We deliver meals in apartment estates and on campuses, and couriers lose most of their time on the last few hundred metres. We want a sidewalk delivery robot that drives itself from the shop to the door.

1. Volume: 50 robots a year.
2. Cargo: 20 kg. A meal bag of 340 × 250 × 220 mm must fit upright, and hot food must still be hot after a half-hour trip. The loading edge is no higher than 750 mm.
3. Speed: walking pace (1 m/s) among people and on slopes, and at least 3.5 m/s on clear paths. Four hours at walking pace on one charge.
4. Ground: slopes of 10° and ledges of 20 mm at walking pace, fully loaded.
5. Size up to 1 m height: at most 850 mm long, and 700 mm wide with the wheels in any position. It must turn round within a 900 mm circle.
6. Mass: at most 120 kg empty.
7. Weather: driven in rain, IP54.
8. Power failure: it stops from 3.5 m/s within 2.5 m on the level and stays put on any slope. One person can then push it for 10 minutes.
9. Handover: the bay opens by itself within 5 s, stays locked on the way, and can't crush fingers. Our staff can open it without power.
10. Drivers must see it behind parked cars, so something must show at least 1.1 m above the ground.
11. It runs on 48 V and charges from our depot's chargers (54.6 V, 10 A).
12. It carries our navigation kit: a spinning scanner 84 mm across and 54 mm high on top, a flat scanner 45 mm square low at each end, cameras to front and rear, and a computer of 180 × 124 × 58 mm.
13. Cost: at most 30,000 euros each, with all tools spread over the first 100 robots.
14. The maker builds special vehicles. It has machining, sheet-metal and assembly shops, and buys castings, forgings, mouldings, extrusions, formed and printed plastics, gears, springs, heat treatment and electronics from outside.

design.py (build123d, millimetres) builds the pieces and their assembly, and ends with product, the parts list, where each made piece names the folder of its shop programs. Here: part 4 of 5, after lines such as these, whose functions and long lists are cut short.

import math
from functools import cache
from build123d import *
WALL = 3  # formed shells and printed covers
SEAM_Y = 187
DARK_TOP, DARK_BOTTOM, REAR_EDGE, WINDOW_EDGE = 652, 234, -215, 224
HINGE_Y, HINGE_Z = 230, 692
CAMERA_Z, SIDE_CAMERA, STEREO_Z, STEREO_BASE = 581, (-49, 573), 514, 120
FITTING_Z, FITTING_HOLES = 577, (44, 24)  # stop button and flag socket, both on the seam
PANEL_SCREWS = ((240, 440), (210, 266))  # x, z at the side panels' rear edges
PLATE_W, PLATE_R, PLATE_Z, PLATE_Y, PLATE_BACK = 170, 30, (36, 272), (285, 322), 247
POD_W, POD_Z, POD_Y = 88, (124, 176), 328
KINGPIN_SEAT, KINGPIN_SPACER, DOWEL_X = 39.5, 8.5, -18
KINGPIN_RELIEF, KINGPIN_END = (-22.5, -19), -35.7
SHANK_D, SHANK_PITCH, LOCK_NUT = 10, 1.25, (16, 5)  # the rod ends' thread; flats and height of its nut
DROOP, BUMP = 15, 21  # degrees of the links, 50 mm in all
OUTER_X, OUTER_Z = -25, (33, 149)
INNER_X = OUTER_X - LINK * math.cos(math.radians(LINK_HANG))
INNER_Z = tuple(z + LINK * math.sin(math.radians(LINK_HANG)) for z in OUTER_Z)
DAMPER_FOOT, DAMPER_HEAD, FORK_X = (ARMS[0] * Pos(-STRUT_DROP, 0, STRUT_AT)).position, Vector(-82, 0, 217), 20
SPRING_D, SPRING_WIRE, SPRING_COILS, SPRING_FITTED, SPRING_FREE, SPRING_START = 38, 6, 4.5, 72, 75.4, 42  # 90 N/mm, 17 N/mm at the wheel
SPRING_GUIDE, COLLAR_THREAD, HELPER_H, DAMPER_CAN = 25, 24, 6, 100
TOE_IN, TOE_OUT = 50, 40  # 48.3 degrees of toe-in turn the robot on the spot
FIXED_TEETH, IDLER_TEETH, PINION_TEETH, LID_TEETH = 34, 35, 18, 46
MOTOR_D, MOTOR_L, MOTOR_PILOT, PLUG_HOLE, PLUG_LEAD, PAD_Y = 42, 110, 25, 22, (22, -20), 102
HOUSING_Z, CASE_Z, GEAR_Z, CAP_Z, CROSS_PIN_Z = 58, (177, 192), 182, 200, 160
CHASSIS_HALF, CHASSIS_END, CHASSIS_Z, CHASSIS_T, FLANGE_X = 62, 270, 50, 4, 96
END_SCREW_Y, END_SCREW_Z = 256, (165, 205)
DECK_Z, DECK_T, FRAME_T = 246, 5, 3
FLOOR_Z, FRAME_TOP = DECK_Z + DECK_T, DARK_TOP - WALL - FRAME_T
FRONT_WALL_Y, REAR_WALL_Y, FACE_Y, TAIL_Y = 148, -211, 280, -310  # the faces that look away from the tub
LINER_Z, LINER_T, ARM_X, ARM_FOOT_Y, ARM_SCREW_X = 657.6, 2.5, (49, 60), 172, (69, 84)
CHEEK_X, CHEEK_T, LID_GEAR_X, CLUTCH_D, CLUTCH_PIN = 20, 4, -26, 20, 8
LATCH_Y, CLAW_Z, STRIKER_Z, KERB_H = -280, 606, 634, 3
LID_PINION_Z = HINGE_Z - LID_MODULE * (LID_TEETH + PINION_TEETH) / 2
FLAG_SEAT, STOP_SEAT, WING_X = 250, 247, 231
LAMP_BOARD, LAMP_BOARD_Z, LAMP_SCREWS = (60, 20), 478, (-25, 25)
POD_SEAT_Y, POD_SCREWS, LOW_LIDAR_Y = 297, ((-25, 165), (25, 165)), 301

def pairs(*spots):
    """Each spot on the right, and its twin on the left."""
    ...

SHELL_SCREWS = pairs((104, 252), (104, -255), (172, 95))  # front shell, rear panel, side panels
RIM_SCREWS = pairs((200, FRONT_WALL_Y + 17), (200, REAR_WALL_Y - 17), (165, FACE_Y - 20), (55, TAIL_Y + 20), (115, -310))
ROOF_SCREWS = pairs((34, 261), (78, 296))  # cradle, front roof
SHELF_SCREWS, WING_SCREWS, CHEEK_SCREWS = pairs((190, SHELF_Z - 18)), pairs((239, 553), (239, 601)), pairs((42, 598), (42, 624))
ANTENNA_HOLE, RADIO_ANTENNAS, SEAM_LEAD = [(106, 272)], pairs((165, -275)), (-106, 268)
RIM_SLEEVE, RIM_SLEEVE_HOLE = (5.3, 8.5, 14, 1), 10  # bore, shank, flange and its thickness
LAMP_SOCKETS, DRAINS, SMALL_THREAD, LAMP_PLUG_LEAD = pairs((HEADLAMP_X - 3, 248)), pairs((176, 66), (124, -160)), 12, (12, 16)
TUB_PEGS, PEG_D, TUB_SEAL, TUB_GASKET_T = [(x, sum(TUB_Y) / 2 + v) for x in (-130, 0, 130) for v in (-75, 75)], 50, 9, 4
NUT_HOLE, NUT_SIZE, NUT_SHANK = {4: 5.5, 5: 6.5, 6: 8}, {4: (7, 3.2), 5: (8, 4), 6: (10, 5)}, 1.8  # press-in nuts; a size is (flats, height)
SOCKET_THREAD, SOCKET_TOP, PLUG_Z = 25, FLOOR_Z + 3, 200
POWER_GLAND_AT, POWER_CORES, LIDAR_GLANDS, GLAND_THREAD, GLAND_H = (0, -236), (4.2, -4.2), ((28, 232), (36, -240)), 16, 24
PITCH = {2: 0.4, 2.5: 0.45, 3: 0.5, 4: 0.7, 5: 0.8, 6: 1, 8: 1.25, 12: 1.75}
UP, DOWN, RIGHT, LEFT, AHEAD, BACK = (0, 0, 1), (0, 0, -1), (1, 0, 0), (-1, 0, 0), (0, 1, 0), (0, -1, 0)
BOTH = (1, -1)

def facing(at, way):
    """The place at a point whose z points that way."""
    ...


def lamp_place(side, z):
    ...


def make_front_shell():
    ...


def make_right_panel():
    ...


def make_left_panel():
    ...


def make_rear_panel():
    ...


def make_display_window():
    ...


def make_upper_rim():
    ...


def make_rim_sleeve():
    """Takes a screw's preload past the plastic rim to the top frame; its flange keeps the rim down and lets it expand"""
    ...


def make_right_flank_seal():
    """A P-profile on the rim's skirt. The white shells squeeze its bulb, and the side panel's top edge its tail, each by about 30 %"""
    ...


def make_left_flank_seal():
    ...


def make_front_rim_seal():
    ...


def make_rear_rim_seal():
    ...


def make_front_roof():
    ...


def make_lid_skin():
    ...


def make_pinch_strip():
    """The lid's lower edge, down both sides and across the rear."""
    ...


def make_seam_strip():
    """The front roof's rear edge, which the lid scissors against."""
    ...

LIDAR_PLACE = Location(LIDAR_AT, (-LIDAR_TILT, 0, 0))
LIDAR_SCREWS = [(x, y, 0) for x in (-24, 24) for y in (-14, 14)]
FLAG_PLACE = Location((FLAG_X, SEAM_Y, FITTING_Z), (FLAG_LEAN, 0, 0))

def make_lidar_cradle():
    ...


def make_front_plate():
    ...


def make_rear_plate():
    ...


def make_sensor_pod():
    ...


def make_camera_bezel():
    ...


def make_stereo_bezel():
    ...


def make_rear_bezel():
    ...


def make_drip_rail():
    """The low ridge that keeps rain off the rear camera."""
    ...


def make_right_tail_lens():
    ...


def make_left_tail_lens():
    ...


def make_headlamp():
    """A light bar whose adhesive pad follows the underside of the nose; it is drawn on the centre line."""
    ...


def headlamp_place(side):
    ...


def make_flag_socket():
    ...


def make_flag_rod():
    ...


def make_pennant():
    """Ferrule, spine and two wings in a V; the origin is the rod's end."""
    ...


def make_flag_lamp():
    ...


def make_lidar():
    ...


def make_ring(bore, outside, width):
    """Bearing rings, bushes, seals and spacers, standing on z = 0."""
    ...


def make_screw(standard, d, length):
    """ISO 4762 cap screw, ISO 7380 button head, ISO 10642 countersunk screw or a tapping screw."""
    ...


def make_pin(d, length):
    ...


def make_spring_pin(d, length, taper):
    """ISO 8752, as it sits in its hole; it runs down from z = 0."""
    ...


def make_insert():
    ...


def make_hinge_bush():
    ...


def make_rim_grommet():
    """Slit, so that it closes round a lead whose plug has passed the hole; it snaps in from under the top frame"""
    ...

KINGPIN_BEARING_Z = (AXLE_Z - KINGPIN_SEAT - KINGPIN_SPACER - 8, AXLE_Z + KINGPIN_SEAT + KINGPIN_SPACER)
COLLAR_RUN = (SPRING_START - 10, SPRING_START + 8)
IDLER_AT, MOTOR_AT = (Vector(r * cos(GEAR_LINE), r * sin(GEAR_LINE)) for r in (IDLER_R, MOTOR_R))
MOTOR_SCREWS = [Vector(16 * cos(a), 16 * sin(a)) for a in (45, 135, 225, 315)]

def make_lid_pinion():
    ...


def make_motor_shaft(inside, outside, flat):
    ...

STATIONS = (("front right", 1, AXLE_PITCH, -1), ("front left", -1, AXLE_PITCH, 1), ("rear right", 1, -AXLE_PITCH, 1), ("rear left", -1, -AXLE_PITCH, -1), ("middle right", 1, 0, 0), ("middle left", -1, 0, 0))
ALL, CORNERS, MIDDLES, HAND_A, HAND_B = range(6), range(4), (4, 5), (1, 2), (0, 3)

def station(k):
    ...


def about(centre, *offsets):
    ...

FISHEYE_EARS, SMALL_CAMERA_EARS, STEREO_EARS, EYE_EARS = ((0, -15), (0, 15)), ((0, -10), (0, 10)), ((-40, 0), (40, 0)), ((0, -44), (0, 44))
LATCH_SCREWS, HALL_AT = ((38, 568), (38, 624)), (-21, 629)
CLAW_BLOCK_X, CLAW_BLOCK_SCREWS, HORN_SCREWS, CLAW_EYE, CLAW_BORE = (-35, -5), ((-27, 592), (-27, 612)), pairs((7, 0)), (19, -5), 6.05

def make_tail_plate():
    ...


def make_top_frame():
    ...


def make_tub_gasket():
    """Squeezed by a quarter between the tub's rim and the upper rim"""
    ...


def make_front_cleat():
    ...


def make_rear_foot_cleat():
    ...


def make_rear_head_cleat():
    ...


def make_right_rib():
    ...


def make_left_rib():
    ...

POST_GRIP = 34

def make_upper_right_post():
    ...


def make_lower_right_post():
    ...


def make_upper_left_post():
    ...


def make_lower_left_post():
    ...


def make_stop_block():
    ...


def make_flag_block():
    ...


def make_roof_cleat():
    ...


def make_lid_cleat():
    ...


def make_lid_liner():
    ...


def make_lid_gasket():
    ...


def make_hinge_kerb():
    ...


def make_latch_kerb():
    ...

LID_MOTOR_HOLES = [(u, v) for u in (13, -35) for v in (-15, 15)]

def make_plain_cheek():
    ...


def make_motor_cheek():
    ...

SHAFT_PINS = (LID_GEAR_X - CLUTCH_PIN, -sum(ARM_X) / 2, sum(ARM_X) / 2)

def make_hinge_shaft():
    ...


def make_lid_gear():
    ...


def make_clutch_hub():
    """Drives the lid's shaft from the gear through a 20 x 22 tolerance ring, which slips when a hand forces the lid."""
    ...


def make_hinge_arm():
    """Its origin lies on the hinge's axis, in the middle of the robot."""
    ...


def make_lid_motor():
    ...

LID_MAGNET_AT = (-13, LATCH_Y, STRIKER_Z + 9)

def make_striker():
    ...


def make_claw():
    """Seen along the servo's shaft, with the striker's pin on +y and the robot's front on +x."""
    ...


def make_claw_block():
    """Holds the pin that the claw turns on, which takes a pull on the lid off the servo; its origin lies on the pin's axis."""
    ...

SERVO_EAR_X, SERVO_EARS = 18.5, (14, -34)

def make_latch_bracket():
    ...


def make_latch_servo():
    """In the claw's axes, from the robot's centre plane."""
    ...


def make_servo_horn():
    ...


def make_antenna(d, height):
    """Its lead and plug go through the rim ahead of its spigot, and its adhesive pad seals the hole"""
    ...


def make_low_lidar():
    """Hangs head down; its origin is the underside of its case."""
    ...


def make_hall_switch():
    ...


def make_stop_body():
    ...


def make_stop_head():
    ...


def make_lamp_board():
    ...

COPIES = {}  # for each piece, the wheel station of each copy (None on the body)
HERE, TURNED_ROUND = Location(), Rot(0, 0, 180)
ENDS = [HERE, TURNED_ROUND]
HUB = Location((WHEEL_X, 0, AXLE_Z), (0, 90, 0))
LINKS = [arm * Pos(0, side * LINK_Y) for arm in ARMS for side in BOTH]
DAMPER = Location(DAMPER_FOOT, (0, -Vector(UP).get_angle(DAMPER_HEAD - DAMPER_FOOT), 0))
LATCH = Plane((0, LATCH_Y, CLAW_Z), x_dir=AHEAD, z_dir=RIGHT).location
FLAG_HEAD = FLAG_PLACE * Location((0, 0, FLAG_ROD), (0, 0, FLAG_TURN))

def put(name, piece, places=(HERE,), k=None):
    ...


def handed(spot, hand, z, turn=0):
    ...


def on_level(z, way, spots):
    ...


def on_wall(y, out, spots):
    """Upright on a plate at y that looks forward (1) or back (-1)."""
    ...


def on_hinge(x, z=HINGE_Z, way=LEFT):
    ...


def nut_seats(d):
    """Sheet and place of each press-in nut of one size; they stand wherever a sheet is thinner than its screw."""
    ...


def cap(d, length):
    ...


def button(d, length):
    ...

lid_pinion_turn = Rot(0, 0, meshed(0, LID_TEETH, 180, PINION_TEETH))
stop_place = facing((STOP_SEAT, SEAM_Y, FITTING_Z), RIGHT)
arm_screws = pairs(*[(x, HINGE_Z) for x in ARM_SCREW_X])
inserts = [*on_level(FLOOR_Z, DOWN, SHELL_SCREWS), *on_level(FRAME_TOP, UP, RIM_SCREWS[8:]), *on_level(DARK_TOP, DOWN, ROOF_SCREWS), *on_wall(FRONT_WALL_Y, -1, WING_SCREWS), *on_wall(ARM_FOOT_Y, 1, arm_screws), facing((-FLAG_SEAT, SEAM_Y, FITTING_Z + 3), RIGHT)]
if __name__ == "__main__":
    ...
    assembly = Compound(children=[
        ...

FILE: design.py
        *put("Tub gasket", make_tub_gasket(), [Pos(0, 0, FRAME_TOP + FRAME_T - TUB_GASKET_T)]),  # Tub gasket
        *put("Top frame", make_top_frame()),  # Top frame
        *put("Upper rim", make_upper_rim()),  # Upper rim
        *put("Rim sleeve", make_rim_sleeve(), on_level(DARK_TOP - WALL, UP, RIM_SCREWS)),  # Rim sleeve
        *put("Rim screw", button(5, 16), on_level(DARK_TOP + RIM_SLEEVE[3], UP, RIM_SCREWS[:8])),  # Rim screw
        *put("Cleat screw", button(5, 16), on_level(DARK_TOP + RIM_SLEEVE[3], UP, RIM_SCREWS[8:])),  # Cleat screw
        *put("Lid gasket", make_lid_gasket(), [Pos(0, 0, DARK_TOP)]),  # Lid gasket
        *put("Hinge kerb", make_hinge_kerb(), [Pos(0, 0, DARK_TOP)]),  # Hinge kerb
        *put("Latch kerb", make_latch_kerb(), [Pos(0, 0, DARK_TOP)]),  # Latch kerb
        *put("Rim grommet", make_rim_grommet(), [Pos(*SEAM_LEAD, FRAME_TOP)]),  # Rim grommet
        *put("Antenna", make_antenna(28, 10), on_level(DARK_TOP, UP, ANTENNA_HOLE)),  # Antenna
        *put("Radio antenna", make_antenna(48, 14), on_level(DARK_TOP, UP, RADIO_ANTENNAS)),  # Radio antenna
        *put("Right flank seal", make_right_flank_seal()),  # Right flank seal
        *put("Left flank seal", make_left_flank_seal()),  # Left flank seal
        *put("Front rim seal", make_front_rim_seal()),  # Front rim seal
        *put("Rear rim seal", make_rear_rim_seal()),  # Rear rim seal

        *put("Motor cheek", make_motor_cheek()),  # Motor cheek
        *put("Plain cheek", make_plain_cheek()),  # Plain cheek
        *put("Cheek screw", button(5, 12), on_wall(FRONT_WALL_Y + CHEEK_T, 1, CHEEK_SCREWS)),  # Cheek screw
        *put("Hinge bush", make_hinge_bush(), [on_hinge(side * (CHEEK_X + CHEEK_T), way=(side, 0, 0)) for side in BOTH]),  # Hinge bush
        *put("Lid motor", make_lid_motor(), [on_hinge(-CHEEK_X, LID_PINION_Z)]),  # Lid motor
        *put("Lid motor shaft", make_motor_shaft(29, 15, 12), [on_hinge(-CHEEK_X, LID_PINION_Z) * lid_pinion_turn]),  # Lid motor shaft
        *put("Lid motor screw", make_screw("ISO10642", 4, 8), [on_hinge(-CHEEK_X - CHEEK_T, LID_PINION_Z) * Pos(p) for p in LID_MOTOR_HOLES]),  # Lid motor screw
        *put("Lid pinion", make_lid_pinion(), [on_hinge(LID_GEAR_X, LID_PINION_Z) * lid_pinion_turn]),  # Lid pinion
        *put("Lid gear", make_lid_gear(), [on_hinge(LID_GEAR_X)]),  # Lid gear
        *put("Tolerance ring", make_ring(CLUTCH_D - 0.06, CLUTCH_D + 2.06, 14), [on_hinge(LID_GEAR_X - 0.75)]),  # Tolerance ring
        *put("Clutch hub", make_clutch_hub(), [on_hinge(LID_GEAR_X)]),  # Clutch hub
        *put("Clutch cross pin", make_spring_pin(4, 18, 0.75), [Pos(SHAFT_PINS[0], HINGE_Y, HINGE_Z + 9)]),  # Clutch cross pin
        *put("Hinge shaft", make_hinge_shaft(), [on_hinge(0, way=RIGHT)]),  # Hinge shaft
        *put("Hinge arm", make_hinge_arm(), [Location((0, HINGE_Y, HINGE_Z), (0, turn, 0)) for turn in (0, 180)]),  # Hinge arm
        *put("Arm cross pin", make_spring_pin(4, 24, 0.75), [Pos(x, HINGE_Y, HINGE_Z + 12) for x in SHAFT_PINS[1:]]),  # Arm cross pin
        *put("Lid skin", make_lid_skin()),  # Lid skin
        *put("Pinch strip", make_pinch_strip()),  # Pinch strip
        *put("Lid liner", make_lid_liner()),  # Lid liner
        *put("Lid cleat", make_lid_cleat()),  # Lid cleat
        *put("Arm screw", button(5, 16), on_wall(ARM_FOOT_Y + 8, 1, arm_screws)),  # Arm screw
        *put("Striker", make_striker()),  # Striker
        *put("Striker pin", make_pin(6, 24), [facing((12, LATCH_Y, STRIKER_Z), LEFT)]),  # Striker pin
        *put("Lid magnet", make_pin(6, 3), [facing(LID_MAGNET_AT, RIGHT)]),  # Lid magnet
        *put("Tail plate", make_tail_plate()),  # Tail plate
        *put("Tail camera screw", cap(3, 8), on_wall(TAIL_Y + FRAME_T, 1, about((0, CAMERA_Z), *FISHEYE_EARS))),  # Tail camera screw
        *put("Lid sensor", make_hall_switch(), on_wall(TAIL_Y + FRAME_T, 1, [HALL_AT])),  # Lid sensor
        *put("Lid sensor screw", cap(3, 8), on_wall(TAIL_Y, -1, [HALL_AT])),  # Lid sensor screw
        *put("Latch bracket", make_latch_bracket()),  # Latch bracket
        *put("Latch screw", cap(4, 10), on_wall(TAIL_Y + 2 * FRAME_T, 1, LATCH_SCREWS)),  # Latch screw
        *put("Latch servo", make_latch_servo(), [LATCH]),  # Latch servo
        *put("Servo screw", cap(3, 6), [LATCH * facing((0, v, SERVO_EAR_X - 2.5), DOWN) for v in SERVO_EARS]),  # Servo screw
        *put("Servo horn", make_servo_horn(), [LATCH]),  # Servo horn
        *put("Latch claw", make_claw(), [LATCH * Pos(0, 0, -FRAME_T / 2)]),  # Latch claw
        *put("Claw screw", cap(3, 6), [LATCH * p for p in on_level(-FRAME_T / 2, DOWN, HORN_SCREWS)]),  # Claw screw
        *put("Claw block", make_claw_block(), [Pos(LATCH.position)]),  # Claw block
        *put("Claw pin", make_pin(6, 24), [LATCH * facing((0, 0, FRAME_T / 2 - 0.2), DOWN)]),  # Claw pin
        *put("Claw block screw", cap(4, 12), on_wall(TAIL_Y, -1, CLAW_BLOCK_SCREWS)),  # Claw block screw

        *put("Front shell", make_front_shell()),  # Front shell
        *put("Display window", make_display_window()),  # Display window
        *put("Camera bezel", make_camera_bezel()),  # Camera bezel
        *put("Stereo bezel", make_stereo_bezel()),  # Stereo bezel
        *put("Headlamp", make_headlamp(), [headlamp_place(side) for side in BOTH]),  # Headlamp
        *put("Front cleat", make_front_cleat()),  # Front cleat
        *put("Stop block", make_stop_block()),  # Stop block
        *put("Flag block", make_flag_block()),  # Flag block
        *put("Wing screw", button(5, 10), on_wall(FRONT_WALL_Y - FRAME_T, -1, WING_SCREWS)),  # Wing screw
        *put("Stop button body", make_stop_body(), [stop_place]),  # Stop button body
        *put("Stop button head", make_stop_head(), [stop_place]),  # Stop button head
        *put("Stop button nut", make_ring(22, 29, 6), [stop_place * Pos(0, 0, -9)]),  # Stop button nut
        *put("Flag socket", make_flag_socket()),  # Flag socket
        *put("Flag screw", cap(5, 25), [facing((-WING_X, SEAM_Y, FITTING_Z + 3), RIGHT)]),  # Flag screw
        *put("Flag rod", make_flag_rod(), [FLAG_PLACE]),  # Flag rod
        *put("Pennant", make_pennant(), [FLAG_HEAD]),  # Pennant
        *put("Flag lamp", make_flag_lamp(), [FLAG_HEAD]),  # Flag lamp
        *put("Right panel", make_right_panel()),  # Right panel
        *put("Left panel", make_left_panel()),  # Left panel
        *put("Right rib", make_right_rib()),  # Right rib
        *put("Left rib", make_left_rib()),  # Left rib
        *put("Upper right post", make_upper_right_post()),  # Upper right post
        *put("Upper left post", make_upper_left_post()),  # Upper left post
        *put("Lower right post", make_lower_right_post()),  # Lower right post
        *put("Lower left post", make_lower_left_post()),  # Lower left post
        *put("Panel screw", cap(4, 40), on_wall(REAR_WALL_Y - POST_GRIP, -1, pairs(*PANEL_SCREWS))),  # Panel screw
        *put("Rear panel", make_rear_panel()),  # Rear panel
        *put("Rear bezel", make_rear_bezel()),  # Rear bezel
        *put("Drip rail", make_drip_rail()),  # Drip rail
        *put("Rear foot cleat", make_rear_foot_cleat()),  # Rear foot cleat
        *put("Rear head cleat", make_rear_head_cleat()),  # Rear head cleat
        *put("Right tail lens", make_right_tail_lens()),  # Right tail lens
        *put("Left tail lens", make_left_tail_lens()),  # Left tail lens
        *put("Lamp board", make_lamp_board(), [lamp_place(side, LAMP_BOARD_Z + 1.6) * Rot(0, 180, 0) for side in BOTH]),  # Lamp board
        *put("Lamp screw", make_screw("TAPPING", 2.2, 6.5), [lamp_place(side, LAMP_BOARD_Z + 1.6) * Pos(x, 0) for side in BOTH for x in LAMP_SCREWS]),  # Lamp screw
        *put("Shell screw", button(5, 12), on_level(DECK_Z, DOWN, SHELL_SCREWS)),  # Shell screw
        *put("Insert", make_insert(), inserts),  # Insert
        *put("Front roof", make_front_roof()),  # Front roof
        *put("Seam strip", make_seam_strip()),  # Seam strip
        *put("Roof cleat", make_roof_cleat()),  # Roof cleat
        *put("Lidar cradle", make_lidar_cradle()),  # Lidar cradle
        *put("Roof screw", button(5, 12), on_level(FRAME_TOP, DOWN, ROOF_SCREWS)),  # Roof screw
        *put("Lidar", make_lidar(), [LIDAR_PLACE]),  # Lidar
        *put("Lidar screw", cap(3, 10), [LIDAR_PLACE * facing((x, y, -5), DOWN) for x, y, _ in LIDAR_SCREWS]),  # Lidar screw
        *put("Front plate", make_front_plate()),  # Front plate
        *put("Rear plate", make_rear_plate(), [TURNED_ROUND]),  # Rear plate
        *put("Plate screw", button(5, 35), [end * facing((side * PLATE_W / 2, END_SCREW_Y, z), (side, 0, 0)) for end in ENDS for side in BOTH for z in END_SCREW_Z]),  # Plate screw
        *put("Sensor pod", make_sensor_pod(), ENDS),  # Sensor pod
        *put("Pod screw", make_screw("TAPPING", 2.9, 16), [end * p for end in ENDS for p in on_wall(POD_SEAT_Y, -1, POD_SCREWS)]),  # Pod screw
        *put("Low lidar", make_low_lidar(), [end * Pos(0, LOW_LIDAR_Y, POD_Z[0]) for end in ENDS]),  # Low lidar
        *put("Low lidar screw", button(3, 10), [end * p for end in ENDS for p in on_wall(CHASSIS_END + 3, -1, pairs((17, POD_Z[0] + 12)))]),  # Low lidar screw
    ])

    def each(*names, k=None):
        """The copies of these pieces, all of them or those at one wheel station."""
        return [f"{name}-{n}" for name in names for n, where in enumerate(COPIES[name], 1) if k is None or where == k]

    def point(k, *p):
        return list((station(k) * Pos(*p)).position)

    def heading(k, way):
        side = 1 if k is None else STATIONS[k][1]
        x, y, z = way
        return [side * x, side * y, z]

    # ------------------------------------------------------------ pieces
    def made(material, finish, *names):
        return {name: {"folder": name.lower().replace(" ", "_"), "material": material, "finish": finish} for name in names}

    def standard(size, *names, **more):
        return {name: {"bought": size, **more} for name in names}

    def unit(name, material, finish, grams, threads=()):
        return {"bought": name, "material": material, "finish": finish, "grams": grams, **({"threads": list(threads)} if threads else {})}

    def thread(male, d, start, end, pitch=None):
        return {"male": male, "d": d, "pitch": pitch or PITCH[d], "from": list(start), "to": list(end)}

    def tapped(d, depth, spots):
        return [thread(False, d, (x, y, 0), (x, y, depth)) for x, y, *_ in spots]

    WHITE, DARK, BLACK, ANODISED = "#f4f4f2 paint", "#2b2d34 paint", "black paint", "black anodised"
    SPRINGY = {"flexible": True}
    HUB_MOTOR = "frameless outer-rotor brushless motor 116 x 26, 48 V, 4 N m, 12 N m peak, 470 rpm"
    STATOR = "wound stator with Hall sensors and encoder reader, of " + HUB_MOTOR
    BRAKE = "spring-applied brake 6 N m, 24 V, flat type 70 x 16.5"
    GEAR_MOTOR = "brushless planetary gear motor 42 mm with encoder, spring-applied brake and M16 socket, IP65, 48 V, 48 rpm, 8 N m, 17 N m peak, brake coil 24 V"
    WORM_MOTOR = "worm gear motor with encoder and lead, 58 x 40, 8 mm shaft, 24 V, 10 rpm, 3.5 N m, 5.5 N m peak"
    ROD_END = "rod end, bore 8, heavy shank M10 x 1.25, male, right-hand, lined, 20 kN"
    ROLLER_BEARING = "crossed roller bearing 20 x 36 x 8, sealed, 3.1 kN"
    OIL_DAMPER = "oil damper for a coil spring, 192 eye to eye, 22 stroke, 3 N s/mm, with bump buffer and rubber-bushed eyes"
    SERVO = "hobby servo standard 55 g, metal gears, 5 V, 1 N m"
    STOP = "emergency stop button 22 mm, 40 mm head, twist release, 2 NC with positive opening, 24 V 5 A inductive, short body"
    FISHEYE, SIGNAL, STEREO = "fisheye camera 190 degrees, IP67, 12 V 2 W", "camera 60 degrees, IP67, 12 V 2 W", "stereo depth camera, 120 mm base, with inertial unit, 5 V 2 W"
    SERVO_DRIVER = "two-channel servo driver for brushless or brushed motors, 20 to 72 V, 2 x 5 A, with safe torque off, CAN"
    SENSING_EDGE = "miniature pressure-sensitive safety edge, 5 N, self-adhesive, with lead and 8k2 end resistor, IP67, {} long"
    FLANK_SEAL = "self-adhesive EPDM foam seal, P-profile 13.5 x 6.2, 440 long"
    MAIN_SWITCH, RELEASE = "battery main switch 48 V 150 A, rotary, with flange gasket, IP67", "key switch M25, 1 NO and 1 NC, 24 V 5 A, IP67"
    in_floor = lambda d, length=8: thread(True, d, (0, 0, 0), (0, 0, -length), 1.5)
    in_deck = in_floor(SOCKET_THREAD)
    nose, coupling = (thread(male, 23, (0, 0, 5), (0, 0, 14), 1) for male in (True, False))
    pieces = {
        **made("ASA", WHITE, "Front shell", "Right panel", "Left panel", "Front roof", "Lid skin"),
        **made("ASA", DARK, "Rear panel", "Upper rim"),
        **made("ABS", "light grey plastic", "Lid liner"),
        **made("PC", "#23252b plastic", "Display window"),  # smoke-tinted sheet that the eyes shine through
        **made("foam", "dark grey foam", "Cargo tub"),  # expanded polypropylene
        **made("foam", "dark grey foam", "Lid gasket", "Tub gasket", "Front rim seal", "Rear rim seal", "Tail seal", "Deck seal", "Front lens seal", "Rear lens seal", "Small lens seal"),  # soft EPDM sponge that presses with about 3 kPa
        **made("rubber NR", "black rubber", "Tyre"),
        **made("rubber EPDM", "black rubber", "Access seal", "Hinge kerb", "Latch kerb"),
        **made("PA12", DARK, "Lidar cradle", "Front plate", "Rear plate", "Sensor pod", "Camera bezel", "Stereo bezel", "Rear bezel", "Drip rail"),
        **made("PA12", "#3a3d44 paint", "Wheel cover"),
        **made("PA12", WHITE, "Flag socket"),
        **made("PA12", "#6fd3c8 paint", "Pennant"),
        **made("PA12", "black plastic", "Front cleat", "Rear foot cleat", "Rear head cleat", "Right rib", "Left rib", "Upper right post", "Upper left post", "Lower right post", "Lower left post", "Stop block", "Flag block", "Roof cleat", "Lid cleat", "Striker"),
        **made("PETG", "translucent red plastic", "Right tail lens", "Left tail lens"),
        **made("mild steel S235", BLACK, "Chassis bulkhead", "Belly plate", "Chassis wall", "End wall", "Deck", "Front wall", "Tail plate", "Motor cheek", "Plain cheek", "Latch bracket"),
        **made("aluminium 5052-H32", BLACK, "Rear wall", "Face plate", "Shelf", "Top frame"),
        **made("stainless steel 304", "stainless steel", "Latch claw"),
        **made("aluminium 6061-T6", ANODISED, "Tower", "Knuckle", "Lower block", "Upper block", "Middle lower block", "Middle upper block", "Hub", "Side cover", "Preload collar", "Hinge arm"),
        **made("aluminium 6061-T6", ANODISED, "Steering housing A", "Steering housing B", "Gear case A", "Gear case B", "Gear cover A", "Gear cover B"),
        **made("aluminium 6061-T6", "aluminium", "Magnet cup", "Claw block"),
        **made("aluminium 7075-T6", ANODISED, "Lower arm", "Upper arm"),
        **made("stainless steel 303", "stainless steel", "Kingpin spacer", "Gear post", "Hinge shaft", "Clutch hub", "Rim sleeve"),
        **made("alloy steel 42CrMo4", "zinc steel", "Kingpin", "Axle"),
        **made("case-hardening steel 16MnCr5", "blackened steel", "Fixed gear", "Idler gear", "Steering pinion"),
        **made("alloy steel 42CrMo4", "blackened steel", "Lid pinion", "Lid gear"),
        **made("spring steel", "#c8392b paint", "Coil spring"),
        **made("FR4", "green", "Encoder board", "Power board", "Safety board", "Sensor board", "Lamp board"),
        **standard("ISO7380 M8x25", "Outer pivot screw", finish="zinc steel"),
        **standard("ISO4762 M8x80", "Inner pivot screw", finish="zinc steel"),
        **standard("ISO7040 M8", "Pivot nut"),
        **standard("ISO7380 M6x16", "Belly screw", "Deck screw"),
        **standard("ISO7380 M5x35", "Plate screw", finish="blackened steel"),
        **standard("ISO7380 M5x16", "Arm screw", "Rim screw", "Cleat screw"),
        **standard("ISO7380 M5x12", "Shell screw", "Roof screw", "Cheek screw"),
        **standard("ISO7380 M5x10", "Housing screw", "Wing screw", "Shelf screw"),
        **standard("ISO7380 M5x8", "Foot screw"),
        **standard("ISO7380 M4x12", "Hub screw", finish="blackened steel"),
        **standard("ISO7380 M3x10", "Low lidar screw"),
        **standard("ISO4762 M6x20", "Tower screw"),
        **standard("ISO4762 M5x25", "Flag screw"),
        **standard("ISO4762 M5x12", "Battery screw"),
        **standard("ISO4762 M4x40", "Panel screw", "Fan screw", finish="blackened steel"),
        **standard("ISO4762 M4x25", "Case screw"),
        **standard("ISO4762 M4x20", "Brake screw"),
        **standard("ISO4762 M4x16", "Filter screw"),
        **standard("ISO4762 M4x12", "Claw block screw"),
        **standard("ISO4762 M4x10", "Cover screw", "Wall unit screw", "Router screw", "Latch screw"),
        **standard("ISO4762 M4x8", "Deck unit screw"),
        **standard("ISO4762 M3x10", "Lidar screw"),
        **standard("ISO4762 M3x8", "Face screw", "Tail camera screw", "Lid sensor screw"),
        **standard("ISO4762 M3x6", "Board screw", "Servo screw", "Claw screw"),
        **standard("ISO4762 M2x4", "Encoder screw"),
        **standard("ISO10642 M4x8", "Lid motor screw"),
        **standard("ISO10642 M4x10", "Motor screw"),
        **standard("TAPPING 2.9x16", "Pod screw"),
        **standard("TAPPING 2.2x6.5", "Lamp screw"),
        **standard("ISO4035 M10x1.25", "Lock nut"),
        **standard("ISO4035 M12x1", "Axle nut"),  # tightened to 35 N m
        **standard("ISO7089 M12", "Axle washer"),
        **standard("INSERT M5x8", "Insert"),
        **standard("ISO2338 8x18", "Idler pin"),
        **standard("ISO2338 6x24", "Striker pin", "Claw pin"),
        **standard("ISO2338 6x16", "Block dowel", "Steering stop pin"),
        **standard("MAGNET 6x3", "Lid magnet"),
        **standard("BEARING 6002", "Wheel bearing inner", "Wheel bearing outer"),
        "Kingpin bearing inner": unit(ROLLER_BEARING, "bearing steel", "ground steel", 16.4),
        "Kingpin bearing outer": unit(ROLLER_BEARING, "bearing steel", "ground steel", 23.6),
        "Kingpin circlip": unit("bore circlip DIN 472 36 x 1.5", "spring steel", "blackened steel", 3.4) | SPRINGY,
        "Axle circlip": unit("shaft circlip DIN 471 15 x 1", "spring steel", "blackened steel", 0.7) | SPRINGY,
        "Gear cross pin": unit("slotted spring pin ISO 8752 6 x 40, heavy duty, 26.04 kN", "spring steel", "oiled spring steel", 5.3),
        "Arm cross pin": unit("slotted spring pin ISO 8752 4 x 24, heavy duty, 11.24 kN", "spring steel", "oiled spring steel", 1.4),
        "Clutch cross pin": unit("slotted spring pin ISO 8752 4 x 18, heavy duty, 11.24 kN", "spring steel", "oiled spring steel", 1.1),
        "Tolerance ring": unit("tolerance ring 20 x 22 x 14, slips at 15 N m", "stainless steel", "stainless steel", 2.5),
        "Steering clutch ring": unit("tolerance ring 26 x 28 x 7, slips at 32 N m", "stainless steel", "stainless steel", 2),
        "Helper spring": unit("flat-wire helper spring for a coil-over, with its coupler ring, 25.4 x 38, 20 free, 6 closed, 3 N/mm", "spring steel", "blackened steel", 29),
        **{f"Press nut M{d}": unit(f"press-in nut M{d}, knurled shank {NUT_HOLE[d]}", "hardened steel", "zinc steel", grams, [thread(False, d, (0, 0, -NUT_SHANK), (0, 0, NUT_SIZE[d][1]))]) for d, grams in ((4, 0.9), (5, 1.3), (6, 2.6))},
        "Angle magnet": unit("disc magnet 6 x 3, magnetised across its diameter", "neodymium", "nickel", 0.6),
        "Axle key": unit("parallel key DIN 6885 A 5 x 5 x 12", "steel C45", "steel", 2.1),
        "Shaft seal": unit("rotary shaft seal 50 x 72 x 8, type A, nbr, stainless spring", "rubber", "black rubber", 37.1),
        "Kingpin seal": unit("single-lip sealing ring G 25 x 32 x 4, steel-cored, nbr", "rubber NBR", "black rubber", 1.3),
        "Post seal": unit("single-lip sealing ring G 30 x 37 x 4, steel-cored, nbr", "rubber NBR", "black rubber", 1.5),
        "Case bush": unit("plain bush 30 x 34 x 8, plastic", "acetal (POM)", "dark grey plastic", 2.3),
        "Idler bush": unit("wrapped plain bush 8 x 10 x 10", "bronze", "bronze", 2),
        "Pinion bush": unit("wrapped plain bush 12 x 14 x 5", "bronze", "bronze", 1.6),
        "Hinge bush": unit("flanged plain bush 12 x 14 x 4, flange 20, plastic", "acetal (POM)", "dark grey plastic", 0.6),
        "Rod end": unit(ROD_END, "zinc steel", "zinc steel", 28, [thread(True, SHANK_D, (0, 0, -42), (0, 0, -14), SHANK_PITCH)]),
        "Rod end ball": unit(ROD_END, "bearing steel", "chrome", 10.3),
        "Damper body": unit(OIL_DAMPER, "aluminium", ANODISED, 120),
        "Damper rod": unit(OIL_DAMPER, "steel", "chrome", 140, [thread(True, COLLAR_THREAD, *[(0, 0, z) for z in COLLAR_RUN], 1.5)]),
        "Damper head screw": unit("shoulder screw 8 x 30, M6, ISO 7379, 12.9", "alloy steel", "zinc flake steel", 19, [thread(True, 6, (0, 0, -2.6), (0, 0, -11))]),
        "Damper foot screw": unit("shoulder screw 8 x 25, M6, ISO 7379, 12.9", "alloy steel", "zinc flake steel", 17, [thread(True, 6, (0, 0, -2.6), (0, 0, -11))]),
        "Stator": unit(STATOR, "electrical steel", "steel", 780),
        "Winding": unit(STATOR, "copper", "copper", 400),
        "Hall board": unit(STATOR, "FR4", "green plastic", 5),
        "Magnet ring": unit("magnet rotor, of " + HUB_MOTOR, "steel", "nickel", 380),
        "Encoder ring": unit("magnetic encoder ring 51 x 36, 4096 steps", "ferrite", "dark grey plastic", 10),
        "Brake body": unit(BRAKE, "steel", "blackened steel", 340),
        "Brake disc": unit(BRAKE, "steel", "grey steel", 30),
        "Steering motor": unit(GEAR_MOTOR, "steel and zinc", "steel", 720, [*tapped(4, -8, MOTOR_SCREWS), thread(True, 16, (0, 0, -MOTOR_L), (0, 0, -MOTOR_L - 9), 0.75)]),
        "Steering plug": unit("angled circular plug M16, keyed, 12 poles, IP67, with coupling ring and cable clamp", "PA6", "black plastic", 18, [thread(False, 16, (0, 0, -1), (0, 0, -9), 0.75)]),
        "Steering motor shaft": unit(GEAR_MOTOR, "steel C45", "steel", 11),
        "Lid motor": unit(WORM_MOTOR, "zinc alloy", "zinc alloy", 390, tapped(4, -6, LID_MOTOR_HOLES)),
        "Lid motor shaft": unit(WORM_MOTOR, "steel", "steel", 18),
        "Latch servo": unit(SERVO, "PA6", "black plastic", 51),
        "Servo horn": unit(SERVO, "aluminium", "aluminium", 4, [thread(False, 3, (x, 0, 1.5), (x, 0, 5)) for x, _ in HORN_SCREWS]),
        "Wheel socket": unit("hybrid panel socket M23, keyed, 3 poles of 20 A and 24 of 4 A, IP67", "zinc alloy", "nickel", 35, [in_deck, nose]),
        "Wheel plug": unit("hybrid cable plug M23, keyed, 3 poles of 20 A and 24 of 4 A, IP67, crimped, with a multi-hole seal and cable clamp", "PA6", "black plastic", 40, [coupling]),
        "Charge inlet": unit("charging socket M23, keyed, 2 poles, 60 V 20 A, touch-proof, IP67", "zinc alloy", "nickel", 45, [in_deck, nose]),
        "Charge cap": unit("sealing cap M23", "PA6", "black plastic", 6, [coupling]),
        "Release switch": unit(RELEASE, "zinc alloy", "nickel", 55, [in_deck]),
        "Release key": unit(RELEASE, "zinc alloy", "black plastic", 5),
        "Main switch": unit(MAIN_SWITCH, "PBT", "black plastic", 150),
        "Main switch knob": unit(MAIN_SWITCH, "PA6", "black plastic", 6),
        "Lamp socket": unit("panel socket M8, keyed, 3 poles of 3 A, IP67", "brass", "nickel", 10, [in_floor(SMALL_THREAD), thread(True, 8, (0, 0, 4), (0, 0, 10), 1)]),
        "Lamp plug": unit("angled cable plug M8, keyed, 3 poles of 3 A, IP67", "PA6", "black plastic", 3, [thread(False, 8, (0, 0, 4), (0, 0, 10), 1)]),
        "Deck drain": unit("enclosure drain M12 x 1.5 with one-way membrane, IP66", "PA6", "black plastic", 1.2, [in_floor(SMALL_THREAD, DECK_T)]),
        "Power gland": unit("cable gland M25 x 1.5 with slit seal for 2 x 7 mm, IP66", "PA6", "black plastic", 16, [in_deck]),
        "Lidar gland": unit("cable gland M16 x 1.5 with slit seal for 5 mm, IP66", "PA6", "black plastic", 8, [in_floor(GLAND_THREAD)]),
        "Cord sleeve": unit("cable sleeve 1.6 x 6 x 10", "rubber EPDM", "black rubber", 0.3),

        "Rim grommet": unit("slit sealing grommet for a 12 mm hole, 6 mm panel and 2.5 mm lead", "rubber EPDM", "black rubber", 1.4),
        "Right flank seal": unit(FLANK_SEAL, "foam", "dark grey foam", 9),
        "Left flank seal": unit(FLANK_SEAL, "foam", "dark grey foam", 9),
        "End grommet": unit("push-in cable bush for a 20 mm hole, 3 mm panel", "rubber EPDM", "black rubber", 1.6),
        "Lead grommet": unit("cable sleeve 3 x 5 x 16", "rubber EPDM", "black rubber", 0.2),
        "Brake lead sleeve": unit("cable sleeve 3 x 5 x 16", "rubber EPDM", "black rubber", 0.2),
        "Axle lead sleeve": unit("cable sleeve 5.5 x 7 x 16", "rubber EPDM", "black rubber", 0.3),
        "Standoff": unit("hexagon standoff M3 x 8, male and female", "brass", "nickel", 1.7, [thread(True, 3, (0, 0, 0), (0, 0, -5)), thread(False, 3, (0, 0, 8), (0, 0, 2))]),
        "Battery": unit("lithium-ion battery pack 48 V 26 Ah 1250 Wh in a sealed case, IP67, with protection board, thermistor, 100 A fuse and socket, 60 A steady, 130 A for 10 s", "aluminium", "dark grey paint", 10000),
        "Wheel driver": unit("two-channel brushless servo driver 20 to 72 V, 2 x 15 A, with safe torque off, CAN", "aluminium", "blue anodised", 430),
        "Steering driver": unit(SERVO_DRIVER, "aluminium", "blue anodised", 120),
        "Lid driver": unit(SERVO_DRIVER, "aluminium", "blue anodised", 120),
        "Contactor": unit("sealed contactor 48 V 150 A with mirror contact, coil 12 V 4 W", "PBT", "black plastic", 380),
        "Fuse block": unit("covered bolt-down fuse block 58 V 150 A with minus bar: 3 x 40 A, 25 A, 2 x 10 A and 3 A on one bar, 20 A on a stud of its own", "PBT", "black plastic", 260),
        "Brake chopper": unit("brake chopper for a 48 V rail, switches on at 56 V, 25 A, with overload output", "aluminium", "blue anodised", 90),
        "Braking resistor": unit("flat aluminium-housed braking resistor 2.7 ohm, 250 W on a plate, 1200 W for 5 s, with thermal switch, IP65", "aluminium", "aluminium", 300),
        "Release battery": unit("DC buffer module 24 V 5 A with a 1.1 Ah lithium iron phosphate battery, charger, protection board, thermistor and fuse", "aluminium", "aluminium", 480),
        "Fan": unit("fan 80 x 80 x 25, 12 V 3 W, IP55", "PBT", "black plastic", 90),
        "Air filter": unit("filter cassette for an 80 mm fan, with water-repellent mat, IP54", "ABS", "black plastic", 25),
        "Logic converter": unit("DC-DC converter 48 V to 12 V 15 A, input 36 to 75 V, potted", "aluminium", "aluminium", 300),
        "Servo converter": unit("DC-DC converter 48 V to 24 V 7.5 A, input 36 to 75 V, potted", "aluminium", "aluminium", 300),
        "Computer": unit("fanless embedded computer 12 V 40 W with finned heat sink, and powered GMSL and USB ports for 15 W more", "aluminium", ANODISED, 1900),
        "Radio router": unit("LTE, Wi-Fi and Ethernet router 12 V 5 W", "aluminium", "aluminium", 290),
        "Antenna": unit("GNSS puck antenna 28 mm, self-adhesive, with lead and SMA plug", "ABS", "black plastic", 20),
        "Radio antenna": unit("LTE and Wi-Fi puck antenna 48 mm, self-adhesive, with lead and SMA plug", "ABS", "black plastic", 35),
        "Pinch strip": unit(SENSING_EDGE.format(1530), "TPE", "#f4f4f2 plastic", 50),
        "Seam strip": unit(SENSING_EDGE.format(580), "TPE", "#f4f4f2 plastic", 17),
        "Headlamp": unit("white LED light bar 56 x 16, 12 V 2 W, self-adhesive, IP67", "PC", "dark grey plastic", 12),
        "Speaker": unit("boxed speaker 52 mm, 8 ohm 3 W, with waterproof cone and flange gasket, IP67", "ABS", "black plastic", 70),
        "Eye panel": unit("LED matrix module 12 x 12 RGB, 104 mm, 12 V 4 W", "PC", "black plastic", 95, tapped(3, 6, EYE_EARS)),
        "Flag rod": unit("pultruded glass-fibre tube 6 x 4 x 555", "glass-fibre epoxy", "black plastic", 17),
        "Flag lamp": unit("LED light stick 16 x 118, 12 V 1 W", "PC", "white plastic", 18),
        "Fisheye camera": unit(FISHEYE, "aluminium", ANODISED, 130, tapped(3, 6, FISHEYE_EARS)),
        "Fisheye lens": unit(FISHEYE, "glass", "clear", 12),
        "Signal camera": unit(SIGNAL, "aluminium", ANODISED, 50, tapped(3, 6, SMALL_CAMERA_EARS)),
        "Signal camera lens": unit(SIGNAL, "glass", "clear", 0.4),
        "Stereo camera": unit(STEREO, "aluminium", ANODISED, 220, tapped(3, 6, STEREO_EARS)),
        "Stereo lens": unit(STEREO, "glass", "clear", 0.4),
        "Lidar": unit("spinning lidar 32 lines, 84 x 54, 12 V 14 W", "aluminium", "#17181b paint", 420, tapped(3, 7, LIDAR_SCREWS)),
        "Low lidar": unit("planar lidar 45 x 45 x 36, IP65, 5 V 1.5 W", "PC", "black plastic", 60, [thread(False, 3, (x, -23, 12), (x, -17, 12)) for x in (17, -17)]),
        "Lid sensor": unit("Hall proximity sensor 5 V", "PBT", "black plastic", 7, tapped(3, 6, [(0, 0)])),
        "Stop button body": unit(STOP, "PA6", "black plastic", 30, [thread(True, 22, (0, 0, -13), (0, 0, -0.5), 1.5)]),
        "Stop button head": unit(STOP, "PA6", "red plastic", 14),
        "Stop button nut": unit("panel ring nut M22 x 1.5", "PA6", "grey plastic", 3, [thread(False, 22, (0, 0, 0), (0, 0, 6), 1.5)]),
    }
    pieces["Kingpin"]["threads"] = [thread(True, 12, (0, 0, KINGPIN_RELIEF[0]), (0, 0, KINGPIN_END))]
    pieces["Knuckle"]["threads"] = [thread(False, 12, (0, 0, side * (KINGPIN_SEAT - 3)), (0, 0, side * (KINGPIN_SEAT - 21))) for side in BOTH]

    # ------------------------------------------------------------ the body: what is joined, and what moves
    def joined(how, base, *others):
        return [[copy, f"{base}-1", how] for copy in each(*others)]

    def hinge(name, on, moves, at, axis, **more):
        return {"name": name, "type": "hinge", "on": on, "moves": moves, "at": list(at), "axis": list(axis), **more}

    insert_homes = ["Front cleat"] * 2 + ["Rear foot cleat"] * 2 + ["Right rib", "Left rib"] + ["Rear head cleat"] * 2 + ["Lidar cradle"] * 2 + ["Roof cleat"] * 2 + ["Stop block", "Flag block"] * 2 + ["Lid cleat"] * 4 + ["Flag socket"]
    press_nuts = [(nut, *seat) for d in NUT_SIZE for nut, seat in zip(each(f"Press nut M{d}"), nut_seats(d))]
    # Every metal thread takes a sealing thread locker, and the faces of hubs and gear cases and the gear posts' seats a liquid gasket; neither is listed
    joins = [
        *[[insert, f"{home}-1", "press"] for insert, home in zip(each("Insert"), insert_homes)],
        *joined("glue", "Front shell", "Display window", "Headlamp", "Front cleat", "Stop block", "Flag block"),
        *joined("glue", "Display window", "Camera bezel", "Stereo bezel"),
        *joined("glue", "Right panel", "Right rib", "Upper right post", "Lower right post"),
        *joined("glue", "Left panel", "Left rib", "Upper left post", "Lower left post"),
        *joined("glue", "Rear panel", "Rear bezel", "Drip rail", "Rear foot cleat", "Rear head cleat", "Right tail lens", "Left tail lens"),
        *joined("glue", "Front roof", "Roof cleat", "Seam strip"),
        *joined("glue", "Upper rim", "Lid gasket", "Hinge kerb", "Latch kerb", "Antenna", "Radio antenna", "Tub gasket", "Front rim seal", "Rear rim seal", "Right flank seal", "Left flank seal"),
        *joined("glue", "Deck", "Tail seal", "Deck seal", "Cord sleeve"),
        *joined("glue", "Lid skin", "Lid liner", "Lid cleat", "Striker", "Pinch strip"),
        *joined("glue", "Striker", "Lid magnet", "Striker pin"),
        *joined("glue", "Flag rod", "Flag socket", "Pennant"),
        *joined("glue", "Pennant", "Flag lamp"),
        *joined("glue", "Lid motor shaft", "Lid pinion"),  # retaining compound; the flat carries the torque
        *joined("press", "Claw block", "Claw pin"),
        *joined("press", "Hinge shaft", "Arm cross pin", "Clutch cross pin"),
        *joined("press", "Tolerance ring", "Clutch hub", "Lid gear"),  # a slip clutch set above the motor's peak
        *[[nut, sheet, "press"] for nut, sheet, _ in press_nuts],
        *[[*pair, "press"] for pair in zip(each("Front lens seal", "Rear lens seal", "Small lens seal"), each("Fisheye camera", "Signal camera", "Stereo camera", "Stereo camera"))],
        *joined("snap", "Upper rim", "Rim grommet"),
        *[[*pair, "snap"] for pair in zip(each("End grommet"), each("End wall"))],
        ["Hinge bush-1", "Plain cheek-1", "press"],
        ["Hinge bush-2", "Motor cheek-1", "press"],
    ]
    bodies = {
        "frame": ["Deck-1"],
        "lid": each("Hinge shaft", "Lid gear", "Tolerance ring", "Clutch hub", "Clutch cross pin", "Hinge arm", "Arm cross pin", "Lid skin", "Pinch strip", "Lid liner", "Lid cleat", "Arm screw", "Striker", "Striker pin", "Lid magnet") + each("Insert")[16:20],
        "lid pinion": each("Lid motor shaft", "Lid pinion"),
        "claw": each("Servo horn", "Latch claw", "Claw screw"),
    }
    joints = [
        hinge("latch", "frame", "claw", LATCH.position, LEFT, range=[0, 40]),
        hinge("lid", "frame", "lid", (0, HINGE_Y, HINGE_Z), LEFT, range=[0, 80], after={"latch": 40}),
        hinge("lid motor", "frame", "lid pinion", (-CHEEK_X, HINGE_Y, LID_PINION_Z), LEFT),
    ]
    couples = [{"follows": "lid motor", "drive": "lid", "ratio": -LID_TEETH / PINION_TEETH, "between": ["Lid pinion-1", "Lid gear-1"]}]
    drives = [
        {"joint": "lid", "by": each("Lid motor", "Lid motor shaft"), "rated": 8.5, "peak": 13, "speed": 23, "brake": True},  # no brake of its own: the worm locks itself
        {"joint": "latch", "by": each("Latch servo", "Servo horn"), "rated": 0.4, "peak": 1, "speed": 300},
    ]
    loops, stops, springs, wheel_steps = [], [], [], {}

    def step(copies, way=None, travel=40, k=None):
        return {"put": [copies] if isinstance(copies, str) else copies, **({"from": heading(k, way), "travel": travel} if way else {})}

    def group(name, inside, way=None, travel=40, k=None, **more):
        """Built aside, then brought in."""
        return [{"group": name, "steps": inside}, step("@" + name, way, travel, k) | more]

    # ------------------------------------------------------------ the six wheel stations
    for k, (name, side, _, hand) in enumerate(STATIONS):
        own = lambda *names: each(*names, k=k)
        one = lambda *names: own(*names)[0]
        go = lambda copies, way=None, travel=40: step(copies, way, travel, k)
        aside = lambda what, inside, way, travel: group(f"{name} {what}", inside, way, travel, k)
        body = lambda what: f"{name} {what}"
        balls, ends, nuts, arms = own("Rod end ball"), own("Rod end"), own("Lock nut"), own("Lower arm", "Upper arm")
        pivots, kingpins, spacers = own("Outer pivot screw"), own("Kingpin"), own("Kingpin spacer")
        blocks = own("Lower block", "Middle lower block", "Upper block", "Middle upper block")
        inner_rings, outer_rings, clips = own("Kingpin bearing inner"), own("Kingpin bearing outer"), own("Kingpin circlip")
        wheel_bearings = [list(pair) for pair in zip(own("Wheel bearing inner"), own("Wheel bearing outer"))]
        carried = blocks + balls[::2] + pivots + outer_rings + clips
        knuckle = own("Knuckle", "Brake body", "Brake screw", "Brake lead sleeve", "Axle lead sleeve", "Shaft seal", "Kingpin spacer", "Kingpin", "Axle", "Axle washer", "Axle nut", "Axle key", "Axle circlip", "Stator", "Winding", "Hall board", "Wheel bearing inner")
        bodies |= {
            body("lower links"): arms[:1] + ends[:4] + nuts[:4] + own("Damper foot screw"),
            body("upper links"): arms[1:] + ends[4:] + nuts[4:],
            body("damper"): own("Damper body", "Helper spring"),
            body("damper rod"): own("Damper rod", "Preload collar"),
            body("wheel"): own("Hub", "Side cover", "Hub screw", "Magnet ring", "Encoder ring", "Wheel bearing outer", "Tyre", "Wheel cover", "Brake disc"),
        }
        joins += [
            *[[copy, one("Hub"), "glue"] for copy in own("Magnet ring", "Tyre", "Wheel cover")],
            *[[inner, one("Axle"), "press"] for inner, _ in wheel_bearings],  # light bearing fits; shoulders and the circlip locate the rings
            *[[outer, seat, "press"] for (_, outer), seat in zip(wheel_bearings, own("Side cover", "Hub"))],
            [*own("Encoder ring", "Side cover"), "glue"],
            [*own("Shaft seal", "Knuckle"), "press"],
            [*own("Brake lead sleeve", "Knuckle"), "glue"],
            [*own("Axle lead sleeve", "Axle"), "glue"],
            [*own("Axle key", "Axle"), "press"],
            [*own("Axle circlip", "Axle"), "snap"],
        ]
        carrier = body("blocks" if hand else "knuckle")  # the kingpins tie a pair of blocks together
        swing, damper_way = heading(k, BACK), heading(k, Plane(DAMPER).z_dir)
        joints += [
            hinge(body("suspension"), "frame", body("lower links"), point(k, INNER_X, 0, INNER_Z[0]), swing, range=[-DROOP, BUMP], holds_by="load"),
            hinge(body("lower pivot"), body("lower links"), carrier, point(k, OUTER_X, 0, OUTER_Z[0]), swing),
            hinge(body("upper arm"), "frame", body("upper links"), point(k, INNER_X, 0, INNER_Z[1]), swing),
            hinge(body("damper head"), "frame", body("damper"), point(k, DAMPER_HEAD), swing),
            {"name": body("damper stroke"), "type": "slide", "on": body("damper"), "moves": body("damper rod"), "at": point(k, DAMPER_FOOT), "axis": damper_way},
        ]
        loops += [
            {"between": [body("upper links"), carrier], "at": point(k, OUTER_X, 0, OUTER_Z[1]), "axis": swing},
            {"between": [body("damper rod"), body("lower links")], "at": point(k, DAMPER_FOOT), "axis": swing},
        ]
        stops += [{"joint": body("suspension"), "at": end, "between": own("Damper rod", "Damper body")} for end in (-DROOP, BUMP)]
        spring_ends = [point(k, (DAMPER * Pos(0, 0, SPRING_START + z)).position) for z in (0, SPRING_FITTED)]
        springs.append({"copy": one("Coil spring"), "from": [body("damper rod"), spring_ends[0]], "to": [body("damper"), spring_ends[1]]})
        knuckle_steps = [go(own("Knuckle")), go(own("Brake body", "Brake disc"), RIGHT), go(own("Brake screw"), RIGHT), go(own("Shaft seal"), RIGHT)]
        for j, way in enumerate((DOWN, UP)):
            knuckle_steps.append(go(spacers[j], way))
            if hand:
                seal = [] if j else [go(own("Kingpin seal"), UP)]
                knuckle_steps += aside(("lower", "upper")[j] + " bearing block", [go(blocks[j]), *seal, go([inner_rings[j], outer_rings[j]], DOWN), go(clips[j], DOWN)], way, 40)
            else:
                knuckle_steps += [go(own("Block dowel")[j], way), go(blocks[j], way)]
            knuckle_steps.append(go(kingpins[j], way, 70))
        if hand:
            housing, case, cover = (one(f"{what} A", f"{what} B") for what in ("Steering housing", "Gear case", "Gear cover"))
            knuckle += [housing, case, cover, *inner_rings] + own("Housing screw", "Access seal", "Case bush", "Post seal", "Steering motor", "Steering plug", "Motor screw", "Idler pin", "Pinion bush", "Lead grommet", "Encoder board", "Encoder screw", "Case screw", "Cover screw")
            bodies |= {
                carrier: carried + own("Kingpin seal", "Gear post", "Steering clutch ring", "Steering stop pin", "Fixed gear", "Gear cross pin", "Magnet cup", "Angle magnet"),
                body("knuckle"): knuckle,
                body("idler"): own("Idler gear", "Idler bush"),
                body("pinion"): own("Steering motor shaft", "Steering pinion"),
            }
            joins += [
                *[[ring, seat, "press"] for ring, seat in zip(outer_rings, blocks)],  # pushed into H7 between shoulder and circlip
                *[[clip, seat, "snap"] for clip, seat in zip(clips, blocks)],
                *[[copy, case, "press"] for copy in own("Case bush", "Post seal", "Idler pin")],  # the pin is a light fit, shut in between case and cover
                [one("Pinion bush"), cover, "press"],
                [one("Kingpin seal"), blocks[0], "press"],
                [one("Lead grommet"), cover, "glue"],
                [one("Access seal"), housing, "glue"],
                [*own("Idler bush", "Idler gear"), "press"],
                [*own("Gear cross pin", "Gear post"), "press"],
                *[[copy, one("Steering clutch ring"), "press"] for copy in own("Gear post", "Fixed gear")],  # a slip clutch set just above the drive's peak
                [one("Steering stop pin"), blocks[1], "press"],
                [*own("Magnet cup", "Gear post"), "glue"],
                [*own("Angle magnet", "Magnet cup"), "glue"],
                [*own("Steering pinion", "Steering motor shaft"), "glue"],  # retaining compound; the flat carries the torque
            ]
            joints += [
                hinge(body("steering"), carrier, body("knuckle"), point(k, 0, 0, KINGPIN_BEARING_Z[1] + 4), UP, range=sorted((hand * TOE_OUT, -hand * TOE_IN))),
                hinge(body("idler"), body("knuckle"), body("idler"), point(k, handed(IDLER_AT, hand, GEAR_Z).position), UP),
                hinge(body("steering motor"), body("knuckle"), body("pinion"), point(k, handed(MOTOR_AT, hand, GEAR_Z).position), UP),
            ]
            couples += [
                {"follows": body("idler"), "drive": body("steering"), "ratio": FIXED_TEETH / IDLER_TEETH, "between": own("Idler gear", "Fixed gear")},
                {"follows": body("steering motor"), "drive": body("idler"), "ratio": -IDLER_TEETH / PINION_TEETH, "between": own("Steering pinion", "Idler gear")},
            ]
            drives.append({"joint": body("steering"), "by": own("Steering motor", "Steering motor shaft"), "rated": 13.9, "peak": 29.5, "speed": 150, "brake": True})
            stops += [{"joint": body("steering"), "at": end, "between": [case, one("Steering stop pin")]} for end in (hand * TOE_OUT, -hand * TOE_IN)]
            knuckle_steps += [
                go(own("Steering stop pin"), UP),
                go(housing, (0, hand, 0)),
                go(own("Housing screw"), (0, hand, 0), 60),
                *aside("gear case", [go(case), go(own("Post seal"), DOWN), go(own("Case bush", "Idler pin"), UP), go(own("Steering motor", "Steering motor shaft"), DOWN), go(own("Motor screw"), UP), go(own("Steering pinion"), UP)], UP, 130),
                *aside("fixed gear", [go(own("Gear post")), *[go(copy, UP) for copy in own("Steering clutch ring", "Fixed gear", "Magnet cup", "Angle magnet")]], UP, 50),
                go(own("Gear cross pin"), (0, -hand, 0), 50),
                *aside("idler gear", [go(own("Idler gear")), go(own("Idler bush"), UP)], UP, 30),
                *aside("gear cover", [go(cover), go(own("Lead grommet"), LEFT), go(own("Pinion bush", "Encoder board"), DOWN), go(own("Encoder screw"), DOWN)], UP, 30),
                go(own("Case screw", "Cover screw"), UP),
                go(own("Access seal"), (0, hand, 0)),
                go(own("Steering plug"), DOWN),
            ]
        else:
            bodies[body("knuckle")] = knuckle + carried + own("Block dowel")
            joins += [[dowel, one("Knuckle"), "press"] for dowel in own("Block dowel")]
        joints.append(hinge(body("wheel"), body("knuckle"), body("wheel"), point(k, HUB.position), LEFT))
        drives.append({"joint": body("wheel"), "by": own("Stator", "Magnet ring"), "rated": 4, "peak": 12, "speed": 2700, "brake": True})
        knuckle_steps += [
            *aside("motor wheel", [
                go(own("Axle")),
                *aside("side cover", [go(own("Side cover")), go(wheel_bearings[0], RIGHT), go(own("Encoder ring"), RIGHT)], RIGHT, 80),
                go(own("Axle key"), AHEAD),
                go(own("Stator", "Winding", "Hall board"), RIGHT, 60),
                go(wheel_bearings[1], RIGHT),
                go(own("Axle circlip"), RIGHT),
                *aside("hub", [go(own("Hub")), go(own("Magnet ring"), LEFT), go(own("Tyre"), LEFT, 60), go(own("Wheel cover"), RIGHT)], RIGHT, 60),
                go(own("Hub screw"), LEFT),
            ], RIGHT, 80),
            go(own("Axle washer"), LEFT),
            go(own("Axle nut"), LEFT),
            go(own("Axle lead sleeve", "Brake lead sleeve"), LEFT),
        ]
        inward = Plane(LINKS[0]).z_dir
        for j, arm in enumerate(arms):  # the four rod ends are set on two gauge bars before their nuts are locked
            outward = zip(range(4 * j, 4 * j + 4), (-inward, inward) * 2)
            threaded = [s for n, out in outward for s in aside(f"rod end {n + 1}", [go([ends[n], balls[n]]), go(nuts[n], tuple(-out))], tuple(out), 30)]
            knuckle_steps += [*aside(f"arm {j + 1}", [go(arm), *threaded], tuple(inward), 30), go(pivots[2 * j], AHEAD, 30), go(pivots[2 * j + 1], BACK, 30)]
        down = tuple(-Plane(DAMPER).z_dir)
        knuckle_steps += [
            *aside("strut", [go(own("Damper body", "Damper rod")), *[go(copy, down, 140) for copy in own("Helper spring", "Coil spring", "Preload collar")]], tuple(inward), 90),
            go(own("Damper foot screw"), AHEAD, 60),
        ]
        wheel_steps[k] = [
            go(own("Tower"), RIGHT, 60),
            go(own("Tower screw"), RIGHT, 60),
            *aside("wheel unit", knuckle_steps, RIGHT, 120),
            go(own("Inner pivot screw", "Damper head screw"), AHEAD, 90),
            go(own("Pivot nut"), BACK, 20),
        ]

    # ------------------------------------------------------------ order of assembly
    def with_inserts(home, way, onto, travel=30):
        inside = [insert for insert, where in zip(each("Insert"), insert_homes) if where == home]
        return group(home.lower(), [step(f"{home}-1"), step(inside, way)], onto, travel)

    def with_nuts(sheet):
        return [step(sheet), *[step(nut, tuple(Plane(place).z_dir), 10) for nut, home, place in press_nuts if home == sheet]]

    def side_steps(name, out, n):
        inside = [step(f"{name} panel-1"), *with_inserts(f"{name} rib", DOWN, (-out, 0, 0), 90), step(each(f"Upper {name.lower()} post", f"Lower {name.lower()} post"), (-out, 1, 0), 60)]
        return [*group(f"{name.lower()} side", inside, path=[[1.7 * out, -30, 0], [130 * out, 0, 0]]), step(each("Shell screw")[4 + n], DOWN, 20), step(each("Panel screw")[n::2], BACK, 80)]

    def end_steps(name, out, n):
        two = slice(2 * n, 2 * n + 2)
        pod = [step(each("Sensor pod")[n]), step(each("Low lidar")[n], DOWN), step(each("Low lidar screw")[two], (0, -out, 0))]
        return [
            *group(f"{name.lower()} end wall", [*with_nuts(each("End wall")[n]), step(each("End grommet")[n], (0, out, 0))], (0, out, 0), 40),
            *group(f"{name.lower()} end", [step(f"{name} plate-1"), *group(f"{name.lower()} pod", pod, (0, out, 0), 60), step(each("Pod screw")[two], (0, -out, 0))], (0, out, 0), 100),
            *[step(each("Plate screw")[4 * n + j:4 * n + j + 2], (way, 0, 0)) for j, way in ((0, out), (2, -out))],
        ]

    rod_way, lidar_way = tuple(Plane(FLAG_PLACE).z_dir), Plane(LIDAR_PLACE).z_dir
    order = [
        step("Belly plate-1"),
        step(each("Chassis bulkhead"), UP),
        step(each("Belly screw"), DOWN),
        *group("right wall", with_nuts("Chassis wall-1"), RIGHT),
        *group("left wall", with_nuts("Chassis wall-2"), LEFT),
        *[s for k in sorted(ALL, key=lambda k: STATIONS[k][1] * STATIONS[k][2]) for s in wheel_steps[k]],  # each unit's bolts are driven from the side that is still bare
        *group("deck", [
            step("Deck-1"),
            step(each("Wheel socket", "Lamp socket", "Deck drain", "Charge inlet", "Release switch", "Release key"), DOWN),
            step(each("Power gland", "Lidar gland", "Cord sleeve", "Deck seal"), UP),
            step("Tail seal-1", BACK, 100),
        ], UP, 60),
        step(each("Wheel plug", "Charge cap"), DOWN, 12),
        step(each("Deck screw"), UP),
        step(each("Wheel driver", "Steering driver", "Contactor", "Fuse block", "Brake chopper", "Braking resistor", "Speaker", "Air filter"), UP),
        step(each("Main switch", "Main switch knob"), UP),
        step("Fan-1", UP),
        step(each("Deck unit screw", "Fan screw", "Filter screw"), UP, 60),
        step("Battery-1", BACK, 500),
        step(each("Battery screw"), BACK, 80),
        *group("front wall", [
            *with_nuts("Front wall-1"),
            step(each("Computer", "Logic converter", "Servo converter", "Lid driver", "Release battery", "Standoff"), AHEAD),
            step(each("Wall unit screw"), AHEAD, 70),
            step(each("Power board", "Safety board", "Sensor board"), AHEAD, 70),
            step(each("Board screw"), AHEAD, 70),
            *group("lid drive", [step("Motor cheek-1"), step("Hinge bush-2", LEFT), step(each("Lid motor", "Lid motor shaft"), RIGHT), step(each("Lid motor screw"), LEFT), step("Lid pinion-1", LEFT)], AHEAD, 70),
            *group("plain cheek", [step("Plain cheek-1"), step("Hinge bush-1", RIGHT)], AHEAD, 120),
            step(each("Cheek screw"), AHEAD),
        ], UP, 80),
        step(each("Foot screw")[:2], UP),
        *group("rear wall", [*with_nuts("Rear wall-1"), step("Radio router-1", BACK), step(each("Router screw"), BACK)], UP, 80),
        step(each("Foot screw")[2:4], UP),
        *group("shelf", with_nuts("Shelf-1"), RIGHT, 470),
        step(each("Shelf screw")[:2], AHEAD),
        step(each("Shelf screw")[2:], BACK),
        *group("face", [
            *with_nuts("Face plate-1"),
            step(["Fisheye camera-1", "Fisheye lens-1"], AHEAD),
            step(each("Signal camera", "Signal camera lens"), AHEAD),
            step(each("Stereo camera", "Stereo lens"), AHEAD),
            step(each("Eye panel", "Front lens seal", "Small lens seal"), AHEAD),
            step(each("Face screw"), BACK),
        ], AHEAD, 60),
        step(each("Foot screw")[4:], UP),
        step("Cargo tub-1", UP, 300),
